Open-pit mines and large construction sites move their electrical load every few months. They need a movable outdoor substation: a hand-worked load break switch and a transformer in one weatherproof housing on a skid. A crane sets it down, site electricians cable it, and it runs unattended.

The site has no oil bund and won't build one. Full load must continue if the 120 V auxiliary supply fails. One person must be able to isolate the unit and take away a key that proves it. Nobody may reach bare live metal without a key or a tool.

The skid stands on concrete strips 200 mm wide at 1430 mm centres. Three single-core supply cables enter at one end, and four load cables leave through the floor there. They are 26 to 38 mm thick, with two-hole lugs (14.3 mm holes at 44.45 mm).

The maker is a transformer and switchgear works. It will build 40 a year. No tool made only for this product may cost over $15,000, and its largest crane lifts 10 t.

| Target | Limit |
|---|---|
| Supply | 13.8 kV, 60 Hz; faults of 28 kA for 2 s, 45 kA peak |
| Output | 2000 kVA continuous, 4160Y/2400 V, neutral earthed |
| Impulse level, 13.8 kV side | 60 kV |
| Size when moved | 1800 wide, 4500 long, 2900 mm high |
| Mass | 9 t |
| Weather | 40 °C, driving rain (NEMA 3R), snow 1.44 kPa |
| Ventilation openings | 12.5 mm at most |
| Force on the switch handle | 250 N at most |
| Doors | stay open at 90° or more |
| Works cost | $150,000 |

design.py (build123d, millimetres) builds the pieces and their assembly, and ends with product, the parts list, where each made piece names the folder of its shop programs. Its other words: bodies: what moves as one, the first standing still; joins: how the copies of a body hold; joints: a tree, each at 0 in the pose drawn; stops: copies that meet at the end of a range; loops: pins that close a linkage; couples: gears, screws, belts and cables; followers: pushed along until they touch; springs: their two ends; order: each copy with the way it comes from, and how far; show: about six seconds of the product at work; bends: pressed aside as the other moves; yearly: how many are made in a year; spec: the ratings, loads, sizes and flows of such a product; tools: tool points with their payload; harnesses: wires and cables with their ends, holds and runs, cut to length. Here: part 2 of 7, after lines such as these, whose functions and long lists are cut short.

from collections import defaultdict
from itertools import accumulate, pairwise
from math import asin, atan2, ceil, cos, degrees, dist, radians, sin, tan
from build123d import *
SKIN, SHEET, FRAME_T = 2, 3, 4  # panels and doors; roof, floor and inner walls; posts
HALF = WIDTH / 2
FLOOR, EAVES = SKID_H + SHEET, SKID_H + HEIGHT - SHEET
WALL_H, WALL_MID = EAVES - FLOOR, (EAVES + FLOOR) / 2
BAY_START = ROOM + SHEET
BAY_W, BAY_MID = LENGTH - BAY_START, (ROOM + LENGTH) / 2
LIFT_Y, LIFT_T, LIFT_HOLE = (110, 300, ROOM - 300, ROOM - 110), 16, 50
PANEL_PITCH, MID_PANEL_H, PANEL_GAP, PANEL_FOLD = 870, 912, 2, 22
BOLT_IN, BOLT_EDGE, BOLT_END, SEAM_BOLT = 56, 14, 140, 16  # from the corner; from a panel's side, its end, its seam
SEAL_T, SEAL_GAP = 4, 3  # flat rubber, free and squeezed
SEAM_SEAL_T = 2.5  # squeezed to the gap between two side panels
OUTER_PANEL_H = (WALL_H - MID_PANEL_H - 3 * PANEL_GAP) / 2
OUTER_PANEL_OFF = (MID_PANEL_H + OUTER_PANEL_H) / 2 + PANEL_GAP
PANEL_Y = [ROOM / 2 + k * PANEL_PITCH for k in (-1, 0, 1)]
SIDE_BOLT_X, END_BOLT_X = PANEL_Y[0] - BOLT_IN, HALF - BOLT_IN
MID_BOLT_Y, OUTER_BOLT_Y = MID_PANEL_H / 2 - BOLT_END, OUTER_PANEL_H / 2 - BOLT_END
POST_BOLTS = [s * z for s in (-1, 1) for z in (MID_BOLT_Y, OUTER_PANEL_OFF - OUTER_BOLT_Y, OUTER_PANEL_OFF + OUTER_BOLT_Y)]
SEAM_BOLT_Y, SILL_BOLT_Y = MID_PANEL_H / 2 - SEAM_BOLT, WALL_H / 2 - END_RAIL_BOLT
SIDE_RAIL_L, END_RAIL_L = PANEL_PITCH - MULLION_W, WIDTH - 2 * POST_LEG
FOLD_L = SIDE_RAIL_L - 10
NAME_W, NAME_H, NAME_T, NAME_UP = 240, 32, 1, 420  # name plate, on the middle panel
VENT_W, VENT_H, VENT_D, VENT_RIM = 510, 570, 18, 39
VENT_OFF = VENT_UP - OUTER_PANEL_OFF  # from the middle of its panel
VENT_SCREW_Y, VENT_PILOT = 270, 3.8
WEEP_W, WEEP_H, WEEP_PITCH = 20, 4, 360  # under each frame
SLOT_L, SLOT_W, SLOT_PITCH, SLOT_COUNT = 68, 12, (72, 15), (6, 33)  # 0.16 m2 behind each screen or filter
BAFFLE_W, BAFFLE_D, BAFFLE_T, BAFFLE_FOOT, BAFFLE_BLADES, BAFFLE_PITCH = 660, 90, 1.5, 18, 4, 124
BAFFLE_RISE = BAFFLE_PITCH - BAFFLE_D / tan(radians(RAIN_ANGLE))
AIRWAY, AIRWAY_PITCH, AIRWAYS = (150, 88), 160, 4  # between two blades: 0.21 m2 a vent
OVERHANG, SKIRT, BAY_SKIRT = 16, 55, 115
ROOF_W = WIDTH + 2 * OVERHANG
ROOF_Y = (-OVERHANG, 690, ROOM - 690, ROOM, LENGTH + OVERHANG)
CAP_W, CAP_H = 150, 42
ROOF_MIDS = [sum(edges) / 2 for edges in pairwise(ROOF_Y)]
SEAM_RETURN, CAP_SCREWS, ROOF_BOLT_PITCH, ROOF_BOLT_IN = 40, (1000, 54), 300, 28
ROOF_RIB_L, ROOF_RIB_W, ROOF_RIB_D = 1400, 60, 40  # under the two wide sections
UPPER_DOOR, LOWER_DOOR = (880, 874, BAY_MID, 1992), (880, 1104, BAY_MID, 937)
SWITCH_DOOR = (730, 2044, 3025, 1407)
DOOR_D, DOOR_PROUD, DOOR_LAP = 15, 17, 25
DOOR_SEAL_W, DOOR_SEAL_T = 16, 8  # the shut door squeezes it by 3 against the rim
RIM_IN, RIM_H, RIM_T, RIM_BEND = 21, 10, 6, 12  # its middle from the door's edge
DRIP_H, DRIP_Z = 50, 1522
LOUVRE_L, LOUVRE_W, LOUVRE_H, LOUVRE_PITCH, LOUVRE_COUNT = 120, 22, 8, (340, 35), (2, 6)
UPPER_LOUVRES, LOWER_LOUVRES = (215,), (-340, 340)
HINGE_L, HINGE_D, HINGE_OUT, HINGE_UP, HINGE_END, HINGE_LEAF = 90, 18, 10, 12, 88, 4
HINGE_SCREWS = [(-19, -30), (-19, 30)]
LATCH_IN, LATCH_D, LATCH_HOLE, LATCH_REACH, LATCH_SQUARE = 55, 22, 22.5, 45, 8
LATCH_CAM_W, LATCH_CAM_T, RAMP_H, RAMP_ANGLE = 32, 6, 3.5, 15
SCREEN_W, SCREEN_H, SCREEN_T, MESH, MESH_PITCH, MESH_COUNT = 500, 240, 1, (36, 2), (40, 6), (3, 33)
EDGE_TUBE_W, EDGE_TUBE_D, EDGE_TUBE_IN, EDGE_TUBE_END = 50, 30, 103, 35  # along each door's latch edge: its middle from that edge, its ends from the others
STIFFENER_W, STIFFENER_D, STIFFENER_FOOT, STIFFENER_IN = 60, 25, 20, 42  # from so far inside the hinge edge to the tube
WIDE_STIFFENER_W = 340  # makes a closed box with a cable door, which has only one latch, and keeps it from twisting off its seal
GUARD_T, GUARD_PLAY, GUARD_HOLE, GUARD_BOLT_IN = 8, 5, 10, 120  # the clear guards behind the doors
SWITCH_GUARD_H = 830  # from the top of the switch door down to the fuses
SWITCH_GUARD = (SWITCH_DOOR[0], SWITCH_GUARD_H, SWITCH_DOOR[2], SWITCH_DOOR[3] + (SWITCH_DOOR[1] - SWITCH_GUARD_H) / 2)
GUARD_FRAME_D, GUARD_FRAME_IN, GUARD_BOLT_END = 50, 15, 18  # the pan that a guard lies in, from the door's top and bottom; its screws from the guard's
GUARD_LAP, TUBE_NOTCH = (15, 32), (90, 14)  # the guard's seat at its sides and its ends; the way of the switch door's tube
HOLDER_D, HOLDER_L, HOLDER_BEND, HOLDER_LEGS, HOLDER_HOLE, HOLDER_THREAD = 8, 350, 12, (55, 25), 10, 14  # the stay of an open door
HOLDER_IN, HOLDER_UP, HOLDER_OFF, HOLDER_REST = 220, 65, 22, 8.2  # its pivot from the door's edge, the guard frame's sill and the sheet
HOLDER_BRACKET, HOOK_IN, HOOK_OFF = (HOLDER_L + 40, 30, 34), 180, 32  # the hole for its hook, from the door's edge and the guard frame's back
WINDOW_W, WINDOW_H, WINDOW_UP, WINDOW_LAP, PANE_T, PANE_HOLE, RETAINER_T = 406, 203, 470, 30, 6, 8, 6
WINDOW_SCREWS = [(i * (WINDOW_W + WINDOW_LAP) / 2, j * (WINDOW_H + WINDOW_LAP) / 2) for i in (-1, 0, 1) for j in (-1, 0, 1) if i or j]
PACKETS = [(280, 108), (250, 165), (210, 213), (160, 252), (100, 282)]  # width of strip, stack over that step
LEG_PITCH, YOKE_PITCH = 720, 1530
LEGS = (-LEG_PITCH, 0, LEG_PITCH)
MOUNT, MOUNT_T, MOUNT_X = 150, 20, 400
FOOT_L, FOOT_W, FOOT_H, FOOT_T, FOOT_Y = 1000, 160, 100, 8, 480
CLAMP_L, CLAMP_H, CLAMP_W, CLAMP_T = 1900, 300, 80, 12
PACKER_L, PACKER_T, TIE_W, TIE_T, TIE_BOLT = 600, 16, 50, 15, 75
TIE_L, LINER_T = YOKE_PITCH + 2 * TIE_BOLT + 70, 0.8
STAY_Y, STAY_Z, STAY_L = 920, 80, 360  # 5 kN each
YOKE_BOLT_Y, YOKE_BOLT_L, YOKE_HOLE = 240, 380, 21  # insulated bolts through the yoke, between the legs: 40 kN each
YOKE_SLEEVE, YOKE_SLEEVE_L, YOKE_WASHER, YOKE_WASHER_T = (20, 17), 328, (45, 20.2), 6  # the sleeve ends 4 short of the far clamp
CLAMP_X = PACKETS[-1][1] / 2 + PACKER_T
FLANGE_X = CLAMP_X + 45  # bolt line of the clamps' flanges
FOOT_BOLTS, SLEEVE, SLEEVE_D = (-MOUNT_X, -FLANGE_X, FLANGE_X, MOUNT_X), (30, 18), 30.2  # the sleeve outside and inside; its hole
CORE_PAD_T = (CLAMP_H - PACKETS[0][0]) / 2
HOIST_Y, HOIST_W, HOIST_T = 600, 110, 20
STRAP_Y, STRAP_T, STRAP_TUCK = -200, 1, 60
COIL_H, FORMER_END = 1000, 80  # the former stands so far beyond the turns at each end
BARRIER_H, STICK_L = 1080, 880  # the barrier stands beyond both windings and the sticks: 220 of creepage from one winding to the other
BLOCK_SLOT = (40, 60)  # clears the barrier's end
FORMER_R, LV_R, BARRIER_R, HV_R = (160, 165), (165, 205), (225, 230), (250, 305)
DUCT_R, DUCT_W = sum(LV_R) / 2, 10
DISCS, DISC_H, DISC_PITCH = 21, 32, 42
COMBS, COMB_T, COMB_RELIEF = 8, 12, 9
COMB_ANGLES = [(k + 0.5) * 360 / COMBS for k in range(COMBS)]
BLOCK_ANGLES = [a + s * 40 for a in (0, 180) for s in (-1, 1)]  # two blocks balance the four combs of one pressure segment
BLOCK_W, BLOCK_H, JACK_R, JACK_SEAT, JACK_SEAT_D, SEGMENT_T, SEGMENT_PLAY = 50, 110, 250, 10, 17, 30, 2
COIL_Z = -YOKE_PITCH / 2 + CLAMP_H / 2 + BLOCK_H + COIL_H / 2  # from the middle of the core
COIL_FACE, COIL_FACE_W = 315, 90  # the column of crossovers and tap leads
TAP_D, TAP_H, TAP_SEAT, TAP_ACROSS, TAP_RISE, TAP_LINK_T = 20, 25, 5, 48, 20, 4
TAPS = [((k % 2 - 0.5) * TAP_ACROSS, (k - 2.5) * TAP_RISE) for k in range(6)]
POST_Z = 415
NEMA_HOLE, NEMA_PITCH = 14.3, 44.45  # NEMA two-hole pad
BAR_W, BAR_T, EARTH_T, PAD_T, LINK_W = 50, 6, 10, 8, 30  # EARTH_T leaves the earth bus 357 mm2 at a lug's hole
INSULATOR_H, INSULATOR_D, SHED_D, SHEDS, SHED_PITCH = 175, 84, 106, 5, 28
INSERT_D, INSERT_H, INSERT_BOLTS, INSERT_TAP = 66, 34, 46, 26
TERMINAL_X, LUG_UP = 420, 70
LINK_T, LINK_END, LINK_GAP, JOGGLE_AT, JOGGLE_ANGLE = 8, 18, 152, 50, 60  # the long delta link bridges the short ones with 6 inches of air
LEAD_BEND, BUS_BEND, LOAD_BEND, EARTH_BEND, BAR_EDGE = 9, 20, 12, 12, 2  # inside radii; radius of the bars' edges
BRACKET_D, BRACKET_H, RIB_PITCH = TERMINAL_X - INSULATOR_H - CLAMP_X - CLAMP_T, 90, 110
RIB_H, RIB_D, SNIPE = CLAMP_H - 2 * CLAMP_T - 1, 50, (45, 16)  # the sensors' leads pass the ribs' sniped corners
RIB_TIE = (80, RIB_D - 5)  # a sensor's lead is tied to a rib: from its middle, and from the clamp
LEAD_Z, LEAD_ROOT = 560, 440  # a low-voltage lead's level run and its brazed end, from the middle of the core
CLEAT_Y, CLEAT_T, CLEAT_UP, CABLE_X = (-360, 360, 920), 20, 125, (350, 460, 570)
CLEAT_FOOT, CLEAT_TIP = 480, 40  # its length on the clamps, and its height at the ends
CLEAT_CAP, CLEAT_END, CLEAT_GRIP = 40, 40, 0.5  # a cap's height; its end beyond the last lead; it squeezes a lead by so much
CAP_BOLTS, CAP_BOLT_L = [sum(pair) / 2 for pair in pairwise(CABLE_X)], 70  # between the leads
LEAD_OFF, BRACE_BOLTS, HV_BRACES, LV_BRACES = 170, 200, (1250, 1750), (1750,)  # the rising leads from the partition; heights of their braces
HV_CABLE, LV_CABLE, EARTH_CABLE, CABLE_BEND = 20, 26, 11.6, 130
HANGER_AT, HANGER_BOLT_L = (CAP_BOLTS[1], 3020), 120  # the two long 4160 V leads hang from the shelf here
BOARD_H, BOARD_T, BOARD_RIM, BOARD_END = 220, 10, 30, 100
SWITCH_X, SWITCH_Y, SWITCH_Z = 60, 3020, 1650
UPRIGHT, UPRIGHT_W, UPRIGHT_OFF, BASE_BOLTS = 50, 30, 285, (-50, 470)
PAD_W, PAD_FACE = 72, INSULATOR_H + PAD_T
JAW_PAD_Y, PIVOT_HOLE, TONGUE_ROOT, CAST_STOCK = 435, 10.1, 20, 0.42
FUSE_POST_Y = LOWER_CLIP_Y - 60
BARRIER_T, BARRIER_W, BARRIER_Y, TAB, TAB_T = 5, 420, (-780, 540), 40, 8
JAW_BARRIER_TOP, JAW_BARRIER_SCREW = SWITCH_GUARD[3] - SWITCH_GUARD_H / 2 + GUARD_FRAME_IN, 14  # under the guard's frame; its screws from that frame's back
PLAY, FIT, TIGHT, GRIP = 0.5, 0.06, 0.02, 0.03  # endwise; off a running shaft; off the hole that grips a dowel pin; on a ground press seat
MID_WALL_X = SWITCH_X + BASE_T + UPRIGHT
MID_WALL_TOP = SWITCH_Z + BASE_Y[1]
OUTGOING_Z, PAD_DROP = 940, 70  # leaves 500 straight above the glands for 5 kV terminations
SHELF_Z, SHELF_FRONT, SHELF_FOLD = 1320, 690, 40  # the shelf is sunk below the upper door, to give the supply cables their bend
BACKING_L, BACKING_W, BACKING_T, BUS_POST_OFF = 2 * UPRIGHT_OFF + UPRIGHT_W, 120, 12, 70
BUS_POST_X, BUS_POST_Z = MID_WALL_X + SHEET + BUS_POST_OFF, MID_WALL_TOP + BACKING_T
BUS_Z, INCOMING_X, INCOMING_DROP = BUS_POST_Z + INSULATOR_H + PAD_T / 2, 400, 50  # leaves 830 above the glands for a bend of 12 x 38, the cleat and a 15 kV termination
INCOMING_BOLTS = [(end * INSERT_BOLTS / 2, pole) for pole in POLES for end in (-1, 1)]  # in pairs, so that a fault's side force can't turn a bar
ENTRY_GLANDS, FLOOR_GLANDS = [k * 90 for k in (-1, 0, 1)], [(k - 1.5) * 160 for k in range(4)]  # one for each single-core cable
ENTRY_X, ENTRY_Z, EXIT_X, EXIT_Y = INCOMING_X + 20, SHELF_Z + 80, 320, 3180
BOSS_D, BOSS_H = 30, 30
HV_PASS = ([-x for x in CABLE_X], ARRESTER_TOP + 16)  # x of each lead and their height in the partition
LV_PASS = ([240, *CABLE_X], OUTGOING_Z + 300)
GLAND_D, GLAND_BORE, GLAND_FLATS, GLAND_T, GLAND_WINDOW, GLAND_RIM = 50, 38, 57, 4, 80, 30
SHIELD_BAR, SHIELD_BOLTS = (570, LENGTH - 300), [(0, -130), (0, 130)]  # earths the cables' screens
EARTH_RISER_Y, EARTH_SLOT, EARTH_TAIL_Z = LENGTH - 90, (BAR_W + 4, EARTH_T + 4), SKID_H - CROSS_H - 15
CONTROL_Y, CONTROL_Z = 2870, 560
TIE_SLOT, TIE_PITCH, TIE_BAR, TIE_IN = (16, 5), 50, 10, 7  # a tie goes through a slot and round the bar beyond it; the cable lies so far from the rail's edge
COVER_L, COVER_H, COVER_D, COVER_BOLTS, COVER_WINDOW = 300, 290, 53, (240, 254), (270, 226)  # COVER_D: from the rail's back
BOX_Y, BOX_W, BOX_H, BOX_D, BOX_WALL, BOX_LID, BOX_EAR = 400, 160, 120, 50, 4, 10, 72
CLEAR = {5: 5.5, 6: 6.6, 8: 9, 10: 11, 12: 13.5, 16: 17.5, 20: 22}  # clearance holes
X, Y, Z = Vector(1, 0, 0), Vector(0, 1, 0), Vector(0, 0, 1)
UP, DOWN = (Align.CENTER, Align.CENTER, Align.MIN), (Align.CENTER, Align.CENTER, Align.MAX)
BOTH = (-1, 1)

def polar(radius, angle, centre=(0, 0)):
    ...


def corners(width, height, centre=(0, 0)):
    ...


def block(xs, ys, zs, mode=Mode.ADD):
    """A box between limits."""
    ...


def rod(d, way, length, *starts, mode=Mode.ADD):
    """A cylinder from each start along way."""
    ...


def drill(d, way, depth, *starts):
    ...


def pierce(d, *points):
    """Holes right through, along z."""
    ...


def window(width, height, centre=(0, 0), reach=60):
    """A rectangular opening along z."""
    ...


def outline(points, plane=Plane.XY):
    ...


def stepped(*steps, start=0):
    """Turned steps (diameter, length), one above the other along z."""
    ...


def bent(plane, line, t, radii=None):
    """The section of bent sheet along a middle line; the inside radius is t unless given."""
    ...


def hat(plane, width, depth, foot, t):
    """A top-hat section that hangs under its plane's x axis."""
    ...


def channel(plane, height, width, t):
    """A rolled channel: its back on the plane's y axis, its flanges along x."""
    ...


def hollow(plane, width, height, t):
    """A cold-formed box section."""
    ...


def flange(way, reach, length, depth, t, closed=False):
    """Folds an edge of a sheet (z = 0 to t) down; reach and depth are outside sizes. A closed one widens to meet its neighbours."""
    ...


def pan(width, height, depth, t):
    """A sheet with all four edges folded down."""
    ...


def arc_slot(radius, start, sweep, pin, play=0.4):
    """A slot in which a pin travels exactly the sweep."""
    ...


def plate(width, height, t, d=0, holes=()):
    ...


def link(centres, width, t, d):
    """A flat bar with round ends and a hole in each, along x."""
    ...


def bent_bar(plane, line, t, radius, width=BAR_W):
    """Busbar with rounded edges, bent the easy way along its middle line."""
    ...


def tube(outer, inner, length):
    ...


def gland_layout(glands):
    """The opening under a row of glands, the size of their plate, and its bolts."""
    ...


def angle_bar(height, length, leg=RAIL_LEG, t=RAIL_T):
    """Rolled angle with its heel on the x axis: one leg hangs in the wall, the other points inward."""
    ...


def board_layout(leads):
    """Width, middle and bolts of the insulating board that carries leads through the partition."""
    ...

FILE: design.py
SHELF_AT = Vector(0, BAY_START + BAY_W / 2, SHELF_Z)


def make_shelf():  # between the 13.8 kV and 4.16 kV cable compartments; its front rises to the frame between the doors
    back, low, high = MID_WALL_X + 1.5 * SHEET, SHEET / 2, DRIP_Z - SHELF_Z
    line = [(back, SHEET - SHELF_FOLD), (back, low), (SHELF_FRONT, low), (SHELF_FRONT, high), (HALF - FRAME_T, high)]
    with BuildPart() as part:
        extrude(bent(Plane.XZ, line, SHEET), BAY_W / 2 - 2 * FRAME_T, both=True)
        window(*EARTH_SLOT, (SHIELD_BAR[0], EARTH_RISER_Y - SHELF_AT.Y))
        pierce(CLEAR[10], (HANGER_AT[0], HANGER_AT[1] - SHELF_AT.Y))
    return part.part


def make_upright():  # carries the switch
    with BuildPart() as part:
        Box(UPRIGHT, UPRIGHT_W, MID_WALL_TOP - FLOOR, align=UP)
        drill(10, X, 18, *((-UPRIGHT / 2, 0, SWITCH_Z + y - FLOOR) for y in (*BASE_BOLTS, FUSE_POST_Y - 45)))
    return part.part


def make_backing_bar():  # the incoming bars' insulators stand on it; it takes a fault's side force to the uprights
    with BuildPart() as part:
        angle_bar(BACKING_W, BACKING_L, BACKING_W, BACKING_T)
        drill(CLEAR[10], -Y, BACKING_T, *((pole, 0, -BUS_POST_OFF - x) for x, pole in INCOMING_BOLTS))
    return part.part


def make_earth_boss():
    return tapped_post(BOSS_D, BOSS_H, 12, 23)


# ---------------------------------------------------------------- panels and vents

SIDE_PANEL_BOLTS = corners(2 * SIDE_BOLT_X, 2 * MID_BOLT_Y)
VENT_PANEL_BOLTS = corners(2 * SIDE_BOLT_X, 2 * OUTER_BOLT_Y)
VENT_SCREWS = [(0, VENT_OFF + end * VENT_SCREW_Y) for end in BOTH]
MID_END_BOLTS = corners(2 * END_BOLT_X, 2 * MID_BOLT_Y) + [(0, end * SEAM_BOLT_Y) for end in BOTH]
UPPER_END_BOLTS = corners(2 * END_BOLT_X, 2 * OUTER_BOLT_Y)
LOWER_END_BOLTS = UPPER_END_BOLTS + [(0, OUTER_PANEL_OFF - SILL_BOLT_Y)]


def side_sheet(height, seams, bolts):
    """A side panel, folded inward between the posts at each seam."""
    Box(2 * (SIDE_BOLT_X + BOLT_EDGE), height, SKIN, align=UP)
    for end in seams:
        window(FOLD_L + 2 * SKIN, 5 * SKIN, (0, end * height / 2))  # bend reliefs
        flange(Y * end, height / 2, FOLD_L, PANEL_FOLD, SKIN)
    pierce(CLEAR[8], *bolts)


def make_side_panel():
    with BuildPart() as part:
        side_sheet(MID_PANEL_H, BOTH, SIDE_PANEL_BOLTS)
    return part.part


def make_vent_panel():
    """The upper panel; turned over, the lower one."""
    with BuildPart() as part:
        side_sheet(OUTER_PANEL_H, [-1], VENT_PANEL_BOLTS)
        pierce(VENT_PILOT, *VENT_SCREWS)
        with BuildSketch(), Locations((0, VENT_OFF)), GridLocations(*SLOT_PITCH, *SLOT_COUNT):
            Rectangle(SLOT_L, SLOT_W)
        extrude(amount=SKIN, mode=Mode.SUBTRACT)
    return part.part


def make_rain_baffle():  # its blades lead rain out again through the panel's slots, and the air rises through the faces between them
    crests = [((k - BAFFLE_BLADES / 2) * BAFFLE_PITCH, -BAFFLE_T / 2) for k in range(BAFFLE_BLADES + 1)]
    troughs = [(y + BAFFLE_RISE, z - BAFFLE_D) for y, z in crests[:-1]]
    feet = [(crests[k][0] + end * BAFFLE_FOOT, -BAFFLE_T / 2) for k, end in zip((0, -1), BOTH)]
    line = [feet[0], *(point for pair in zip(crests, troughs) for point in pair), crests[-1], feet[1]]
    faces = [(Vector(0, *trough), Vector(0, *crest)) for trough, crest in zip(troughs, crests[1:])]
    with BuildPart() as part:
        extrude(bent(Plane.YZ, line, BAFFLE_T), BAFFLE_W / 2, both=True)
        with BuildSketch(*(Plane((low + high) / 2, x_dir=X, z_dir=X.cross(high - low)) for low, high in faces)), GridLocations(AIRWAY_PITCH, 0, AIRWAYS, 1):
            Rectangle(*AIRWAY)
        extrude(amount=BAFFLE_T, both=True, mode=Mode.SUBTRACT)
    return part.part


def make_vent_frame():
    with BuildPart() as part:
        pan(VENT_W, VENT_H, VENT_D, SKIN)
        window(VENT_W - 2 * VENT_RIM, VENT_H - 2 * VENT_RIM)
        for side in BOTH:
            window(WEEP_W, 2 * SKIN, (side * WEEP_PITCH / 2, -VENT_H / 2, SKIN - VENT_D), 2 * WEEP_H)
        pierce(CLEAR[5], *((0, end * VENT_SCREW_Y) for end in BOTH))
    return part.part


def make_air_filter():  # the mat, or the mesh in its frame
    return plate(VENT_W - 4 * SKIN, 2 * VENT_SCREW_Y - 5, VENT_D - SKIN)


def make_name_plate():
    return plate(NAME_W, NAME_H, NAME_T)


def make_end_panel():
    return plate(2 * (END_BOLT_X + BOLT_EDGE), OUTER_PANEL_H, SKIN, CLEAR[8], LOWER_END_BOLTS)


def make_upper_end_panel():
    """No bolt lies behind the roof's skirt, so it comes off with the roof on."""
    return plate(2 * (END_BOLT_X + BOLT_EDGE), OUTER_PANEL_H, SKIN, CLEAR[8], UPPER_END_BOLTS)


def make_middle_end_panel():
    return plate(2 * (END_BOLT_X + BOLT_EDGE), MID_PANEL_H, SKIN, CLEAR[8], MID_END_BOLTS)


def make_entry_panel():  # the supply cables come in here
    opening, _, bolts = gland_layout(ENTRY_GLANDS)
    with BuildPart() as part:
        add(make_middle_end_panel())
        with Locations((-ENTRY_X, ENTRY_Z - WALL_MID)):
            window(*opening)
            pierce(CLEAR[6], *bolts)
    return part.part


def make_seam_seal():  # lies between the folds of two side panels; its ears reach the post seals
    ear = SIDE_BOLT_X - BOLT_EDGE
    half = [(FOLD_L / 2, SKIN - PANEL_FOLD), (FOLD_L / 2, -SEAL_GAP), (ear, -SEAL_GAP), (ear, SKIN)]
    with BuildPart() as part:
        extrude(outline(half + [(-x, y) for x, y in half[::-1]]), SEAM_SEAL_T)
    return part.part


def make_post_seal():
    return plate(2 * BOLT_EDGE, WALL_H, SEAL_T, CLEAR[8], [(0, y) for y in POST_BOLTS])


def make_rail_seal():
    return plate(END_RAIL_L, 60, SEAL_T, CLEAR[8], [(0, 0)])


def make_gland_gasket():  # under the entry panel's gland plate
    opening, size, bolts = gland_layout(ENTRY_GLANDS)
    with BuildPart() as part:
        add(plate(*size, SEAL_T, CLEAR[6], bolts))
        window(*opening)
    return part.part


def gland_plate(glands):  # gland holes M50; it is not magnetic, so single-core cables don't heat it
    _, size, bolts = gland_layout(glands)
    with BuildPart() as part:
        Box(*size, GLAND_T, align=UP)
        pierce(GLAND_D + 0.4, *((x, 0) for x in glands))
        pierce(CLEAR[6], *bolts)
    return part.part


def make_gland_plate():
    return gland_plate(ENTRY_GLANDS)


def make_floor_gland_plate():
    return gland_plate(FLOOR_GLANDS)


# ---------------------------------------------------------------- roof

def roof_bolts(section):
    """The bolts of a roof section, from its middle."""
    x, y = (HALF, PANEL_Y[section]) if section < len(PANEL_Y) else (HALF - FRAME_T, BAY_MID)
    return corners(2 * (x - ROOF_BOLT_IN), ROOF_BOLT_PITCH, (0, y - ROOF_MIDS[section]))


def roof(section, skirt):
    """Skirts at the outer edges; a standing seam with a return where it meets the next section."""
    length, t = ROOF_Y[section + 1] - ROOF_Y[section], SHEET
    with BuildPart() as part:
        Box(ROOF_W - 4 * t, length - 4 * t, t, align=UP)
        for end, edge in zip(BOTH, ROOF_Y[section:]):
            flange(X * end, ROOF_W / 2, length - 4 * t, skirt, t, closed=True)
            if edge in ROOF_Y[1:-1]:
                seam = [(3 * t, t / 2), (t / 2, t / 2), (t / 2, CAP_H - t / 2), (SEAM_RETURN, CAP_H - t / 2)]
                extrude(bent(Plane.YZ, [(end * (length / 2 - y), z) for y, z in seam], t), ROOF_W / 2 - 2 * t, both=True)
                drill(6, -Z, t, *((side * CAP_SCREWS[0] / 2, end * (length - CAP_SCREWS[1]) / 2, CAP_H) for side in BOTH))
            else:
                flange(Y * end, length / 2, ROOF_W - 4 * t, skirt, t, closed=True)
        pierce(CLEAR[8], *roof_bolts(section))
    return part.part


def make_end_roof():
    return roof(0, SKIRT)


def make_middle_roof():
    return roof(1, SKIRT)


def make_inner_roof():
    return roof(2, SKIRT)


def make_bay_roof():
    return roof(3, BAY_SKIRT)


def make_roof_stiffener():  # carries snow, and keeps the sheet from sagging into a puddle
    with BuildPart() as part:
        extrude(hat(Plane.YZ, ROOF_RIB_W, ROOF_RIB_D, STIFFENER_FOOT, SHEET), ROOF_RIB_L / 2, both=True)
    return part.part


def make_seam_cap():
    with BuildPart() as part:
        pan(ROOF_W, CAP_W, CAP_H, SHEET)
        pierce(CLEAR[6], *corners(*CAP_SCREWS))
    return part.part


# ---------------------------------------------------------------- doors

UPPER_LATCHES, LOWER_LATCHES = (-340,), (-215,)
SWITCH_LATCHES = (-650, 650)


def louvre():
    """The room under one pressed hood, open downward."""
    with BuildPart() as part:
        extrude(outline([(-LOUVRE_W / 2, 0), (LOUVRE_W / 2, 0), (-LOUVRE_W / 2, LOUVRE_H)], Plane.YZ), LOUVRE_L / 2, both=True)
        hips = [(-LOUVRE_L / 2, 0), (LOUVRE_L / 2, 0), (LOUVRE_L / 2 - LOUVRE_H, LOUVRE_H), (LOUVRE_H - LOUVRE_L / 2, LOUVRE_H)]
        extrude(outline(hips, Plane.XZ), LOUVRE_W, both=True, mode=Mode.INTERSECT)
    return part.part


def louvred_door(door, banks, latches):
    width, height = door[:2]
    hood = louvre()
    with BuildPart() as part:
        pan(width, height, DOOR_D, SKIN)
        pierce(LATCH_HOLE, *((width / 2 - LATCH_IN, y) for y in latches))
        for z, mode in ((SKIN, Mode.ADD), (0, Mode.SUBTRACT)):
            with Locations(*((0, y, z) for y in banks)), GridLocations(*LOUVRE_PITCH, *LOUVRE_COUNT):
                add(hood, mode=mode)
    return part.part


def make_upper_door():
    return louvred_door(UPPER_DOOR, UPPER_LOUVRES, UPPER_LATCHES)


def make_lower_door():
    return louvred_door(LOWER_DOOR, LOWER_LOUVRES, LOWER_LATCHES)


def make_switch_door():
    width, height = SWITCH_DOOR[:2]
    with BuildPart() as part:
        pan(width, height, DOOR_D, SKIN)
        pierce(LATCH_HOLE, *((LATCH_IN - width / 2, y) for y in SWITCH_LATCHES))
        window(WINDOW_W, WINDOW_H, (0, WINDOW_UP))
        pierce(CLEAR[6], *((x, y + WINDOW_UP) for x, y in WINDOW_SCREWS))
    return part.part


def rim_line(door):
    """The ends meet in the middle of the sill."""
    x, y = (size / 2 - RIM_IN for size in door[:2])
    return [(0.5, -y), (x, -y), (x, y), (-x, y), (-x, -y), (-0.5, -y)]


def door_rim(door):  # stands round the opening, turns rain aside and takes the seal
    with BuildPart() as part:
        extrude(bent(Plane.XY, rim_line(door), RIM_T, [RIM_BEND] * 4), RIM_H / 2, both=True)
    return part.part


def make_upper_door_rim():
    return door_rim(UPPER_DOOR)


def make_lower_door_rim():
    return door_rim(LOWER_DOOR)


def make_switch_door_rim():
    return door_rim(SWITCH_DOOR)


def door_seal(door):
    width, height = (size - 2 * RIM_IN for size in door[:2])
    with BuildPart() as part:
        with BuildSketch():
            for grown, mode in ((DOOR_SEAL_W, Mode.ADD), (-DOOR_SEAL_W, Mode.SUBTRACT)):
                RectangleRounded(width + grown, height + grown, RIM_BEND + (RIM_T + grown) / 2, mode=mode)
        extrude(amount=-DOOR_SEAL_T)
    return part.part


def make_upper_door_seal():
    return door_seal(UPPER_DOOR)


def make_lower_door_seal():
    return door_seal(LOWER_DOOR)


def make_switch_door_seal():
    return door_seal(SWITCH_DOOR)


def edge_tube(door):
    with BuildPart() as part:
        extrude(hollow(Plane.XZ, EDGE_TUBE_W, EDGE_TUBE_D, SKIN), door[1] / 2 - EDGE_TUBE_END, both=True)
    return part.part


def make_upper_door_tube():
    return edge_tube(UPPER_DOOR)


def make_lower_door_tube():
    return edge_tube(LOWER_DOOR)


def make_switch_door_tube():
    return edge_tube(SWITCH_DOOR)


def stiffener_length(door):
    return door[0] - STIFFENER_IN - EDGE_TUBE_IN - EDGE_TUBE_W / 2


def door_stiffener(door, width):
    with BuildPart() as part:
        extrude(hat(Plane.YZ, width, STIFFENER_D, STIFFENER_FOOT, SKIN), stiffener_length(door) / 2, both=True)
    return part.part


def make_door_stiffener():
    return door_stiffener(SWITCH_DOOR, STIFFENER_W)


def make_wide_door_stiffener():
    return door_stiffener(UPPER_DOOR, WIDE_STIFFENER_W)


def make_insect_screen():  # behind each pair of louvre groups
    with BuildPart() as part:
        with BuildSketch():
            Rectangle(SCREEN_W, SCREEN_H)
            with GridLocations(LOUVRE_PITCH[0], 0, 2, 1), GridLocations(*MESH_PITCH, *MESH_COUNT):
                Rectangle(*MESH, mode=Mode.SUBTRACT)
        extrude(amount=-SCREEN_T)
    return part.part


def make_door_stay():  # its hook is lifted out of the bracket, swung round and dropped into the guard frame's sill
    pivot, hook = HOLDER_LEGS
    with BuildPart() as part:
        with BuildLine(Plane.XZ) as path:
            FilletPolyline((0, -pivot), (0, HOLDER_REST), (HOLDER_L, HOLDER_REST), (HOLDER_L, -hook), radius=HOLDER_BEND)
        with BuildSketch(Plane.XY.offset(-pivot)):
            Circle(HOLDER_D / 2)
        sweep(path=path.wire())
    return part.part


def make_door_stay_bracket():
    length, height, depth = HOLDER_BRACKET
    with BuildPart() as part:
        extrude(bent(Plane.YZ, [(-height, -SHEET / 2), (-SHEET / 2, -SHEET / 2), (-SHEET / 2, -depth)], SHEET), length / 2, both=True)
        drill(HOLDER_HOLE, -Y, SHEET, *((end * HOLDER_L / 2, 0, -HOLDER_OFF) for end in BOTH))
    return part.part


GUARD_NOTCH = (CONTROL_Y + COVER_L / 2 + GUARD_PLAY - LOWER_DOOR[2], CONTROL_Z + COVER_H / 2 + GUARD_PLAY - LOWER_DOOR[3])  # round the control cover


def guard_size(door):
    return [size - 2 * (DOOR_LAP + GUARD_PLAY) for size in door[:2]]


def guard_bolts(door):
    (x, y), *others = corners(door[0] - 2 * GUARD_BOLT_IN, guard_size(door)[1] - 2 * GUARD_BOLT_END)
    return others + ([(x, GUARD_NOTCH[1] + GUARD_BOLT_END), (GUARD_NOTCH[0] + 2 * GUARD_BOLT_END, y)] if door == LOWER_DOOR else [(x, y)])


def guard_frame(door):
    """A pan whose four sides are welded behind the door's opening, so that nothing gets past the guard's edges; z points into the bay."""
    width, height = door[0], door[1] - 2 * GUARD_FRAME_IN
    pan(width, height, GUARD_FRAME_D, FRAME_T)
    with BuildSketch() as opening:
        Rectangle(*(size - 2 * lap for size, lap in zip(guard_size(door), GUARD_LAP)))
        if door == LOWER_DOOR:
            with Locations((-GUARD_NOTCH[0] - GUARD_LAP[0], GUARD_NOTCH[1] + GUARD_LAP[1])):
                Rectangle(width, height, align=(Align.MIN, Align.MAX), mode=Mode.SUBTRACT)
        fillet(opening.vertices(), 8)
    extrude(opening.sketch, FRAME_T, mode=Mode.SUBTRACT)
    pierce(8, *((-x, y) for x, y in guard_bolts(door)))
    drill(HOLDER_HOLE, Y, FRAME_T, *((side * (width / 2 - HOOK_IN), -height / 2, FRAME_T - HOOK_OFF) for side in BOTH))


def make_upper_guard_frame():
    with BuildPart() as part:
        guard_frame(UPPER_DOOR)
    return part.part


def make_lower_guard_frame():  # one corner of it is the front of the control box
    with BuildPart() as part:
        guard_frame(LOWER_DOOR)
        with Locations((LOWER_DOOR[2] - CONTROL_Y, CONTROL_Z - LOWER_DOOR[3])):
            window(*COVER_WINDOW)
            pierce(6, *corners(*COVER_BOLTS))
    return part.part


def make_switch_guard_frame():  # its sill carries the jaw barrier
    half, sill = SWITCH_GUARD[0] / 2, GUARD_FRAME_IN - SWITCH_GUARD_H / 2
    with BuildPart() as part:
        guard_frame(SWITCH_GUARD)
        drill(8, Y, FRAME_T, *((side * (half - GUARD_BOLT_IN), sill, FRAME_T - JAW_BARRIER_SCREW) for side in BOTH))
        window(TUBE_NOTCH[0], 2 * FRAME_T, (half - EDGE_TUBE_IN, sill, FRAME_T - GUARD_FRAME_D), 2 * TUBE_NOTCH[1])
    return part.part


def guard(door):
    """A clear sheet between a door and live metal; it comes out through the opening, and only with a tool."""
    with BuildSketch() as sketch:
        RectangleRounded(*guard_size(door), 12)
    extrude(sketch.sketch, GUARD_T)
    pierce(GUARD_HOLE, *guard_bolts(door))


def make_upper_guard():
    with BuildPart() as part:
        guard(UPPER_DOOR)
    return part.part


def make_lower_guard():  # notched, so that it stays on while the control box is open
    with BuildPart() as part:
        guard(LOWER_DOOR)
        with BuildSketch(), Locations(GUARD_NOTCH):
            RectangleRounded(2 * COVER_L, 2 * COVER_H, 8, align=Align.MAX)
        extrude(amount=GUARD_T, mode=Mode.SUBTRACT)
    return part.part


def make_switch_guard():  # with the jaw barrier it shuts in the jaws, which stay live while the fuses are changed
    with BuildPart() as part:
        guard(SWITCH_GUARD)
    return part.part


def window_layer(t, hole, opening):
    with BuildPart() as part:
        Box(WINDOW_W + 2 * WINDOW_LAP, WINDOW_H + 2 * WINDOW_LAP, t, align=DOWN)
        pierce(hole, *WINDOW_SCREWS)
        if opening:
            window(WINDOW_W, WINDOW_H)
    return part.part


def make_window_gasket():
    return window_layer(SEAL_T, CLEAR[6], opening=True)


def make_window_pane():
    return window_layer(PANE_T, PANE_HOLE, opening=False)


def make_window_retainer():
    return window_layer(RETAINER_T, 6, opening=True)


def make_hinge_leaf():
    """The half on the frame: two knuckles and the pin."""
    with BuildPart() as part:
        block((-28, 0), (-HINGE_L / 2, HINGE_L / 2), (-HINGE_UP, HINGE_LEAF - HINGE_UP))
        rod(HINGE_D, Y, HINGE_L, (0, -HINGE_L / 2, 0))
        drill(HINGE_D + 1, Y, HINGE_L / 2 + 0.2, (0, -HINGE_L / 4 - 0.1, 0))
        rod(8 - FIT, Y, HINGE_L, (0, -HINGE_L / 2, 0))
        pierce(CLEAR[6], *HINGE_SCREWS)
    return part.part


def make_hinge_knuckle():
    with BuildPart() as part:
        rod(HINGE_D, Y, HINGE_L / 2, (0, -HINGE_L / 4, 0))
        block((0, HINGE_OUT), (-HINGE_L / 4, HINGE_L / 4), (-6, 0))
        drill(8, Y, HINGE_L / 2, (0, -HINGE_L / 4, 0))
    return part.part


def make_latch_housing():
    with BuildPart() as part:
        stepped((LATCH_D, DOOR_PROUD + FRAME_T - 0.2), (30, 5), start=0.2 - DOOR_PROUD - FRAME_T)
        pierce(14, (0, 0))
    return part.part


def make_latch_wing():
    """Wing knob with a padlock eye, on a spindle with a square end."""
    end = -DOOR_PROUD - FRAME_T
    with BuildPart() as part:
        stepped((14 - FIT, 5 - end), (28, 6), start=end)
        with BuildSketch(Plane.YZ), Locations((0, 20)):
            RectangleRounded(60, 22, 8)
            Circle(4.5, mode=Mode.SUBTRACT)
        extrude(amount=4, both=True)
        with Locations((0, 0, end)):
            Box(LATCH_SQUARE, LATCH_SQUARE, LATCH_CAM_T, align=DOWN)
        drill(6, Z, 14, (0, 0, end - LATCH_CAM_T))
    return part.part


def make_latch_cam():  # its ramps draw the door onto the seal
    half = [(LATCH_CAM_W / 2, -LATCH_CAM_T), (LATCH_CAM_W / 2, -RAMP_H), (LATCH_CAM_W / 2 - RAMP_H / tan(radians(RAMP_ANGLE)), 0)]
    with BuildPart() as part:
        with BuildSketch():
            with Locations((LATCH_REACH, 0)):
                RectangleRounded(LATCH_REACH + 13, LATCH_CAM_W, 8, align=(Align.MAX, Align.CENTER))
            Rectangle(LATCH_SQUARE + 0.2, LATCH_SQUARE + 0.2, mode=Mode.SUBTRACT)
        extrude(amount=-LATCH_CAM_T)
        extrude(outline(half + [(-y, z) for y, z in half[::-1]], Plane.YZ), LATCH_REACH, both=True, mode=Mode.INTERSECT)
    return part.part


# ---------------------------------------------------------------- transformer

def laminated(strip):
    """Packets of mitred strips, stacked along x; strip(h) is the outline of one of half-width h."""
    with BuildPart() as part:
        for width, stack in PACKETS:
            extrude(outline(strip(width / 2), Plane.YZ), stack / 2, both=True)
    return part.part

def make_yoke():
    """The upper yoke; turned over, the lower one."""
    top, notch = PACKETS[0][0] / 2, STRAP_TUCK + LINK_W / 2 + 5
    with BuildPart() as part:
        add(laminated(lambda h: [(-LEG_PITCH - h, h), (h - LEG_PITCH, -h), (-h, -h), (0, 0), (h, -h), (LEG_PITCH - h, -h), (LEG_PITCH + h, h)]))
        # The earth strap's tongue lies in a V notch of the three middle strips, and the yoke bolts press their neighbours on it.
        extrude(outline([(STRAP_Y - notch, top), (STRAP_Y, top - notch), (STRAP_Y + notch, top)], Plane.YZ), STRAP_T / 2, both=True, mode=Mode.SUBTRACT)
        drill(YOKE_HOLE, X, 2 * CLAMP_X, *((-CLAMP_X, end * YOKE_BOLT_Y, 0) for end in BOTH))
    return part.part


def make_outer_leg():
    end = YOKE_PITCH / 2
    return laminated(lambda h: [(h, -end - h), (h, end + h), (-h, end - h), (-h, h - end)])


def make_centre_leg():
    end = YOKE_PITCH / 2
    return laminated(lambda h: [(0, -end), (h, h - end), (h, end - h), (0, end), (-h, end - h), (-h, h - end)])


def yoke_clamp(coils):
    """A channel with its back to the yoke; coils is 1 where they stand above it."""
    extrude(channel(Plane.XZ, CLAMP_H, CLAMP_W, CLAMP_T), CLAMP_L / 2, both=True)
    drill(CLEAR[20], X, CLAMP_T, *((0, y, z) for y, z in corners(2 * STAY_Y, 2 * STAY_Z)))
    drill(CLEAR[16], X, CLAMP_T, *((0, leg, end * TIE_BOLT) for leg in LEGS for end in BOTH))
    for end, d in zip(BOTH, (CLEAR[16], YOKE_HOLE)):  # under one yoke bolt's nut, and round the other's sleeve
        drill(d, X, CLAMP_T, (0, end * YOKE_BOLT_Y, 0))
    drill(16, Z * -coils, CLAMP_T, *((*polar(JACK_R, angle, (-CLAMP_X, leg)), coils * CLAMP_H / 2) for leg in LEGS for angle in BLOCK_ANGLES[:2]))


def make_lower_clamp():
    with BuildPart() as part:
        yoke_clamp(1)
        drill(CLEAR[16], Z, CLAMP_T, *((FLANGE_X - CLAMP_X, end * FOOT_Y, -CLAMP_H / 2) for end in BOTH))
    return part.part


def make_upper_clamp():
    with BuildPart() as part:
        yoke_clamp(-1)
        drill(CLEAR[10], -Z, CLAMP_T, *((FLANGE_X - CLAMP_X, end * y, CLAMP_H / 2) for end in BOTH for y in CLEAT_Y[1:]))
        drill(8, -Z, CLAMP_T, *((FLANGE_X - CLAMP_X, end * STRAP_Y, CLAMP_H / 2) for end in BOTH))
        drill(6, X, CLAMP_T, *((0, BOX_Y, end * BOX_EAR) for end in BOTH))
    return part.part


def make_yoke_packer():
    return plate(PACKER_L, PACKETS[-1][0], PACKER_T, YOKE_HOLE, [(LEG_PITCH / 2 - YOKE_BOLT_Y, 0)])


def make_yoke_sleeve():
    """Keeps a yoke bolt off the strips and off the clamp under its head; only its nut earths it, so it closes no turn."""
    return tube(*YOKE_SLEEVE, YOKE_SLEEVE_L)


def make_yoke_washer():
    return tube(*YOKE_WASHER, YOKE_WASHER_T)


def make_tie_plate():
    """Ties the upper clamp to the lower one against the jack bolts, and centres the coil."""
    return plate(TIE_W, TIE_L, TIE_T, 16, [(0, end * YOKE_PITCH / 2 + k * TIE_BOLT) for end in BOTH for k in BOTH])


def make_tie_liner():
    """Keeps the tie plate from shorting the leg's strips."""
    return plate(TIE_W + 10, TIE_L, LINER_T)


def make_hoist_eye():
    with BuildPart() as part:
        with BuildSketch() as sketch:
            Rectangle(HOIST_W, HOIST_W, align=(Align.CENTER, Align.MIN))
            fillet(sketch.vertices().group_by(Axis.Y)[-1], 45)
        extrude(amount=HOIST_T)
        pierce(LIFT_HOLE, (0, HOIST_W / 2))
    return part.part


def make_insulator_bracket():
    """Its legs widen into ribs that brace the clamp's flanges beside the jack bolts."""
    top, leg = BRACKET_D - BAR_T / 2, RIB_PITCH / 2
    with BuildPart() as part:
        extrude(bent(Plane.XZ, [(-leg, 0), (-leg, top), (leg, top), (leg, 0)], BAR_T, [8, 8]), BRACKET_H / 2, both=True)
        with BuildSketch(*(Plane.YZ.offset(side * leg) for side in BOTH)):
            Rectangle(RIB_H, RIB_D, align=(Align.CENTER, Align.MIN))
            with GridLocations(RIB_H, 0, 2, 1):
                RectangleRounded(2 * SNIPE[0], 2 * SNIPE[1], 10, mode=Mode.SUBTRACT)
            with Locations(*((end * RIB_TIE[0], RIB_D - TIE_BAR - BAR_T / 2) for end in BOTH)):
                SlotOverall(TIE_SLOT[0], BAR_T, mode=Mode.SUBTRACT)
        extrude(amount=BAR_T / 2, both=True)
        pierce(CLEAR[12], (0, 0))
    return part.part


def make_foot():
    with BuildPart() as part:
        extrude(hollow(Plane.YZ, FOOT_W, FOOT_H, FOOT_T), FOOT_L / 2, both=True)
        pierce(SLEEVE_D, *((x, 0) for x in FOOT_BOLTS))
    return part.part


def make_foot_sleeve():
    """Keeps a bolt from crushing the foot's box section."""
    return tube(*SLEEVE, FOOT_H)


def make_core_pad():
    return plate(PACKETS[-1][1], FOOT_W, CORE_PAD_T)


def make_vibration_pad():
    return plate(MOUNT, MOUNT, MOUNT_T, 22, [(0, 0)])


def make_core_earth_strap():
    """The core's only way to earth: its tongue is clamped between the yoke's strips."""
    with BuildPart() as part:
        extrude(bent(Plane.XZ, [(0, -CORE_PAD_T - STRAP_TUCK), (0, STRAP_T / 2), (FLANGE_X + 15, STRAP_T / 2)], STRAP_T), LINK_W / 2, both=True)
        pierce(CLEAR[8], (FLANGE_X, 0))
    return part.part


BLOCK_ENDS, BLOCK_STEP = (FORMER_R[1] + 1 - JACK_R, COIL_FACE - JACK_R), HV_R[0] - SEGMENT_PLAY - JACK_R


def make_coil_block():
    """Its toe bears on the inner winding, its step on a pressure segment; between them it bridges the barrier."""
    with BuildPart() as part:
        block(BLOCK_ENDS, (-BLOCK_W / 2, BLOCK_W / 2), (0, BLOCK_H))
        block((BLOCK_STEP, BLOCK_ENDS[1]), (-BLOCK_W / 2, BLOCK_W / 2), (0, SEGMENT_T), Mode.SUBTRACT)
        block((BLOCK_STEP - BLOCK_SLOT[0], BLOCK_STEP), (-BLOCK_W / 2, BLOCK_W / 2), (0, BLOCK_SLOT[1]), Mode.SUBTRACT)
        drill(JACK_SEAT_D, -Z, JACK_SEAT, (0, 0, BLOCK_H))
    return part.part


def make_pressure_segment():
    """Spreads the force of two blocks over four of the outer winding's combs."""
    with BuildPart() as part:
        extrude(arc_slot((HV_R[0] + COIL_FACE) / 2, COMB_ANGLES[0], 180 - 2 * COMB_ANGLES[0], COIL_FACE - HV_R[0], play=0), SEGMENT_T / 2, both=True)
    return part.part


def make_lv_former():
    return tube(2 * FORMER_R[1] - 0.2, 2 * FORMER_R[0], COIL_H + 2 * FORMER_END)


def make_lv_winding():
    """Layers on both sides of a ring of air ducts; a lead is brazed in at each end."""
    with BuildPart() as part:
        with BuildSketch():
            Circle(LV_R[1])
            Circle(LV_R[0], mode=Mode.SUBTRACT)
            for start, end in pairwise(COMB_ANGLES):
                add(arc_slot(DUCT_R, start + 4, end - start - 8, DUCT_W, play=0), mode=Mode.SUBTRACT)
        extrude(amount=COIL_H / 2, both=True)
        for end in BOTH:
            block((DUCT_R - BAR_T / 2, DUCT_R + BAR_T / 2), (-BAR_W / 2, BAR_W / 2), (end * LEAD_ROOT - COIL_Z, end * COIL_H), Mode.SUBTRACT)
    return part.part


def make_duct_stick():
    return plate(BARRIER_R[0] - LV_R[1] - 0.1, COMB_T, STICK_L)


def make_barrier_cylinder():
    return tube(2 * BARRIER_R[1], 2 * BARRIER_R[0], BARRIER_H)


def make_winding_comb():
    """Stands on the barrier cylinder; its teeth space the discs."""
    with BuildPart() as part:
        with BuildSketch():
            Rectangle(COIL_FACE - BARRIER_R[1], COIL_H, align=(Align.MIN, Align.CENTER))
            with Locations((HV_R[0] - BARRIER_R[1] - 0.1, 0)), GridLocations(0, DISC_PITCH, 1, DISCS):
                Rectangle(COIL_FACE, DISC_H, align=(Align.MIN, Align.CENTER), mode=Mode.SUBTRACT)
                with GridLocations(0, DISC_H - COMB_RELIEF, 1, 2):
                    Circle(COMB_RELIEF / 2, mode=Mode.SUBTRACT)
        extrude(amount=COMB_T / 2, both=True)
    return part.part


def make_hv_winding():
    """Discs in series; their crossovers and tap leads run in a column on the -x side."""
    half = ((DISCS - 1) * DISC_PITCH + DISC_H) / 2
    with BuildPart() as part:
        with BuildSketch(Plane.XZ), Locations((sum(HV_R) / 2, 0)), GridLocations(0, DISC_PITCH, 1, DISCS):
            Rectangle(HV_R[1] - HV_R[0], DISC_H)
        revolve(axis=Axis.Z)
        block((-COIL_FACE, 10 - HV_R[1]), (-COIL_FACE_W / 2, COIL_FACE_W / 2), (-half, half))
        drill(TAP_D + 0.2, X, TAP_SEAT, *((-COIL_FACE, -y, z) for y, z in TAPS))
    return part.part


def tapped_post(d, length, thread, depth):
    with BuildPart() as part:
        Cylinder(d / 2, length, align=UP)
        chamfer(part.edges().sort_by(Axis.Z)[-1], 1)
        drill(thread, -Z, depth, (0, 0, length))
    return part.part


def make_coil_post():
    return tapped_post(28, TERMINAL_X - LINK_T - COIL_FACE, 12, 30)


def make_tap_stud():
    return tapped_post(TAP_D, TAP_SEAT + TAP_H, 8, 18)


def make_tap_link():
    return link(dist(*TAPS[:2]), 22, TAP_LINK_T, CLEAR[8])


def make_hv_riser():
    """From a coil's end post to its insulator, with a hole for the lead beyond."""
    with BuildPart() as part:
        add(link(YOKE_PITCH / 2 + LUG_UP - POST_Z, 40, BAR_T, CLEAR[12]))
        pierce(CLEAR[12], (YOKE_PITCH / 2 - POST_Z, 0))
    return part.part


SHORT_LINK, LONG_LINK = (dist((0, POST_Z), (k * LEG_PITCH, -POST_Z)) for k in (1, 2))
JOGGLE = [(-LINK_END, LINK_T / 2), (JOGGLE_AT, LINK_T / 2), (JOGGLE_AT + (LINK_GAP + LINK_T) / tan(radians(JOGGLE_ANGLE)), LINK_GAP + 1.5 * LINK_T)]
LONG_LINK_LINE = JOGGLE + [(LONG_LINK - x, z) for x, z in JOGGLE[::-1]]


def make_delta_link():
    """Round-edged bar, coated with epoxy but for its ends."""
    with BuildPart() as part:
        with BuildSketch(Plane.YZ.offset(-LINK_END)), Locations((0, LINK_T / 2)):
            RectangleRounded(LINK_W, LINK_T, BAR_EDGE)
        extrude(amount=SHORT_LINK + 2 * LINK_END)
        pierce(CLEAR[12], (0, 0), (SHORT_LINK, 0))
    return part.part


def make_long_delta_link():
    """The same bar, set out to bridge the two short links."""
    with BuildPart() as part:
        add(bent_bar(Plane.XZ, LONG_LINK_LINE, LINK_T, BUS_BEND, LINK_W))
        pierce(CLEAR[12], (0, 0), (LONG_LINK, 0))
    return part.part


LV_LEAD_LINE = [(DUCT_R, LEAD_ROOT), (DUCT_R, LEAD_Z), (TERMINAL_X + BAR_T / 2, LEAD_Z), (TERMINAL_X + BAR_T / 2, YOKE_PITCH / 2 + LUG_UP + BAR_W / 2)]


def make_lv_lead():
    with BuildPart() as part:
        add(bent_bar(Plane.XZ, LV_LEAD_LINE, BAR_T, LEAD_BEND))
        drill(CLEAR[12], X, BAR_T, *((TERMINAL_X, 0, YOKE_PITCH / 2 + up) for up in (0, LUG_UP)))
    return part.part


def make_neutral_bar():
    with BuildPart() as part:
        add(link(2 * LEG_PITCH + LUG_UP, BAR_W, BAR_T, CLEAR[12]))
        pierce(CLEAR[12], (LEG_PITCH, 0), (2 * LEG_PITCH, 0))
    return part.part


def make_coil_barrier():
    """Stands between two coils, on the lower clamps and under the upper ones."""
    return plate(2 * COIL_FACE + 50, YOKE_PITCH - CLAMP_H, BARRIER_T, CLEAR[8], corners(2 * FLANGE_X, YOKE_PITCH - CLAMP_H - TAB))


CLEAT_LEADS = [(side * x, cable) for side, cable in zip(BOTH, (HV_CABLE, LV_CABLE)) for x in CABLE_X]
CLEAT_CAP_BOLTS = [side * CAP_BOLTS[1] for side in BOTH]


def cleat_half(leads, height, corner=0, end=CLEAT_END):
    """Laminate with a seat for each lead (x, diameter); y = 0 on the split."""
    with BuildSketch() as sketch:
        Rectangle(2 * (max(leads)[0] + end), height, align=(Align.CENTER, Align.MIN))
        if corner:
            fillet(sketch.vertices().group_by(Axis.Y)[-1], corner)
        for x, cable in leads:
            with Locations((x, -CLEAT_GRIP / 2)):
                Circle(cable / 2, mode=Mode.SUBTRACT)
    return sketch.sketch


def cleat_base(leads, height, cap_bolts, foot_bolts):
    """It stands on y = 0, and the leads are laid into its far edge."""
    with BuildPart() as part:
        extrude(Location((0, height), (180, 0, 0)) * cleat_half(leads, height), CLEAT_T / 2, both=True)
        drill(10, -Y, CAP_BOLT_L - CLEAT_CAP + 5, *((x, height, 0) for x in cap_bolts))
        drill(10, Y, 40, *((side * foot_bolts / 2, 0, 0) for side in BOTH))
    return part.part


def cleat_cap(leads, bolts, hole=CLEAR[10], height=CLEAT_CAP, corner=20):
    with BuildPart() as part:
        extrude(cleat_half(leads, height, corner), CLEAT_T / 2, both=True)
        drill(hole, Y, height, *((x, 0, 0) for x in bolts))
    return part.part


def make_cable_cleat():
    """Carries the leads of both windings over the core; its arms taper beyond the clamps."""
    tip = CABLE_X[-1] + CLEAT_END
    with BuildPart() as part:
        add(cleat_base(CLEAT_LEADS, CLEAT_UP, CLEAT_CAP_BOLTS, 2 * FLANGE_X))
        with BuildSketch():
            Polygon((CLEAT_FOOT / 2, 0), (tip, 0), (tip, CLEAT_UP - CLEAT_TIP), align=None)
            mirror(about=Plane.YZ)
        extrude(amount=CLEAT_T / 2, both=True, mode=Mode.SUBTRACT)
    return part.part


def make_cable_cleat_cap():
    return cleat_cap(CLEAT_LEADS, CLEAT_CAP_BOLTS)


# ---------------------------------------------------------------- insulators and bars

def insert_profile():
    """A waisted plug, which the resin keys into."""
    r = INSERT_D / 2
    return [(r, 0), (r, 12), (r - 3, 15), (r - 3, 21), (r, 24), (r, INSERT_H - 3), (r - 3, INSERT_H), (0, INSERT_H)]


def make_insulator_insert():
    with BuildPart() as part:
        revolve(outline([(0, 0), *insert_profile()], Plane.XZ), Axis.Z)
        drill(12, Z, INSERT_TAP, (0, 0, 0))
        drill(10, Z, INSERT_TAP, *((side * INSERT_BOLTS / 2, 0, 0) for side in BOTH))
    return part.part


def make_post_insulator():
    """Indoor post for 95 kV impulse."""
    core, shed = INSULATOR_D / 2, SHED_D / 2
    levels = [INSULATOR_H / 2 + (k - (SHEDS - 1) / 2) * SHED_PITCH for k in range(SHEDS)]
    sheds = [point for z in levels for point in ((core, z - 6), (shed, z - 2), (shed, z + 2), (core, z + 6))]
    section = [*insert_profile()[::-1], (core, 0), *sheds, (core, INSULATOR_H), *((r, INSULATOR_H - z) for r, z in insert_profile())]
    with BuildPart() as part:
        revolve(outline(section, Plane.XZ), Axis.Z)
    return part.part


BUS_FRONT, BUS_REAR, BUS_JAW = SWITCH_X - PAD_FACE - PAD_T / 2, INCOMING_X - PAD_T / 2, SWITCH_Z + JAW_PAD_Y - BUS_Z
INCOMING_LINE = [(BUS_FRONT, BUS_JAW - 22), (BUS_FRONT, 0), (BUS_REAR, 0), (BUS_REAR, -INCOMING_DROP - NEMA_PITCH - 18)]


def make_incoming_bar():
    """From the NEMA pad of the supply cable over the mid wall to the switch; z = 0 at its top run."""
    with BuildPart() as part:
        add(bent_bar(Plane.XZ, INCOMING_LINE, PAD_T, BUS_BEND))
        drill(NEMA_HOLE, X, PAD_T, *((BUS_FRONT - PAD_T / 2, 0, BUS_JAW + z) for z in (0, NEMA_PITCH)))
        drill(NEMA_HOLE, X, PAD_T, *((INCOMING_X - PAD_T, 0, -INCOMING_DROP - z) for z in (0, NEMA_PITCH)))
        pierce(CLEAR[10], *((BUS_POST_X + end * INSERT_BOLTS / 2, 0) for end in BOTH))
    return part.part


def make_outgoing_pad():
    """NEMA two-hole pad of the 4160 V cable."""
    with BuildPart() as part:
        block((-BAR_W / 2, BAR_W / 2), (-PAD_DROP - NEMA_PITCH - 18, PAD_DROP + 20), (0, PAD_T))
        fillet(part.edges().filter_by(Axis.Z), 6)
        pierce(CLEAR[12], (0, 0), (0, PAD_DROP))
        pierce(NEMA_HOLE, (0, -PAD_DROP), (0, -PAD_DROP - NEMA_PITCH))
    return part.part


def lead_board(leads, cable):
    """One of the two halves that shut on the leads where they pass the partition."""
    _, middle, bolts = board_layout(leads)
    with BuildPart() as part:
        extrude(cleat_half([(x - middle, cable) for x in leads], BOARD_H / 2, end=BOARD_END), BOARD_T)
        pierce(CLEAR[6], *bolts[1::2])
    return part.part


def make_hv_lead_board():
    return lead_board(HV_PASS[0], HV_CABLE)


def make_lv_lead_board():
    return lead_board(LV_PASS[0], LV_CABLE)


HV_BRACE_LEADS, LV_BRACE_LEADS = ([(x - CABLE_X[1], cable) for x in CABLE_X] for cable in (HV_CABLE, LV_CABLE))
BRACE_CAP_BOLTS = [x - CABLE_X[1] for x in CAP_BOLTS]
HANGER_LEADS, HANGER_H = [(x - HANGER_AT[0], LV_CABLE) for x in CABLE_X[1:]], SHELF_Z - LV_PASS[1]


def make_hv_lead_brace():
    """Holds three rising leads up, and apart against a fault's forces; y = 0 on the partition."""
    return cleat_base(HV_BRACE_LEADS, LEAD_OFF, BRACE_CAP_BOLTS, BRACE_BOLTS)


def make_hv_brace_cap():
    return cleat_cap(HV_BRACE_LEADS, BRACE_CAP_BOLTS)


def make_lv_lead_brace():
    return cleat_base(LV_BRACE_LEADS, LEAD_OFF, BRACE_CAP_BOLTS, BRACE_BOLTS)
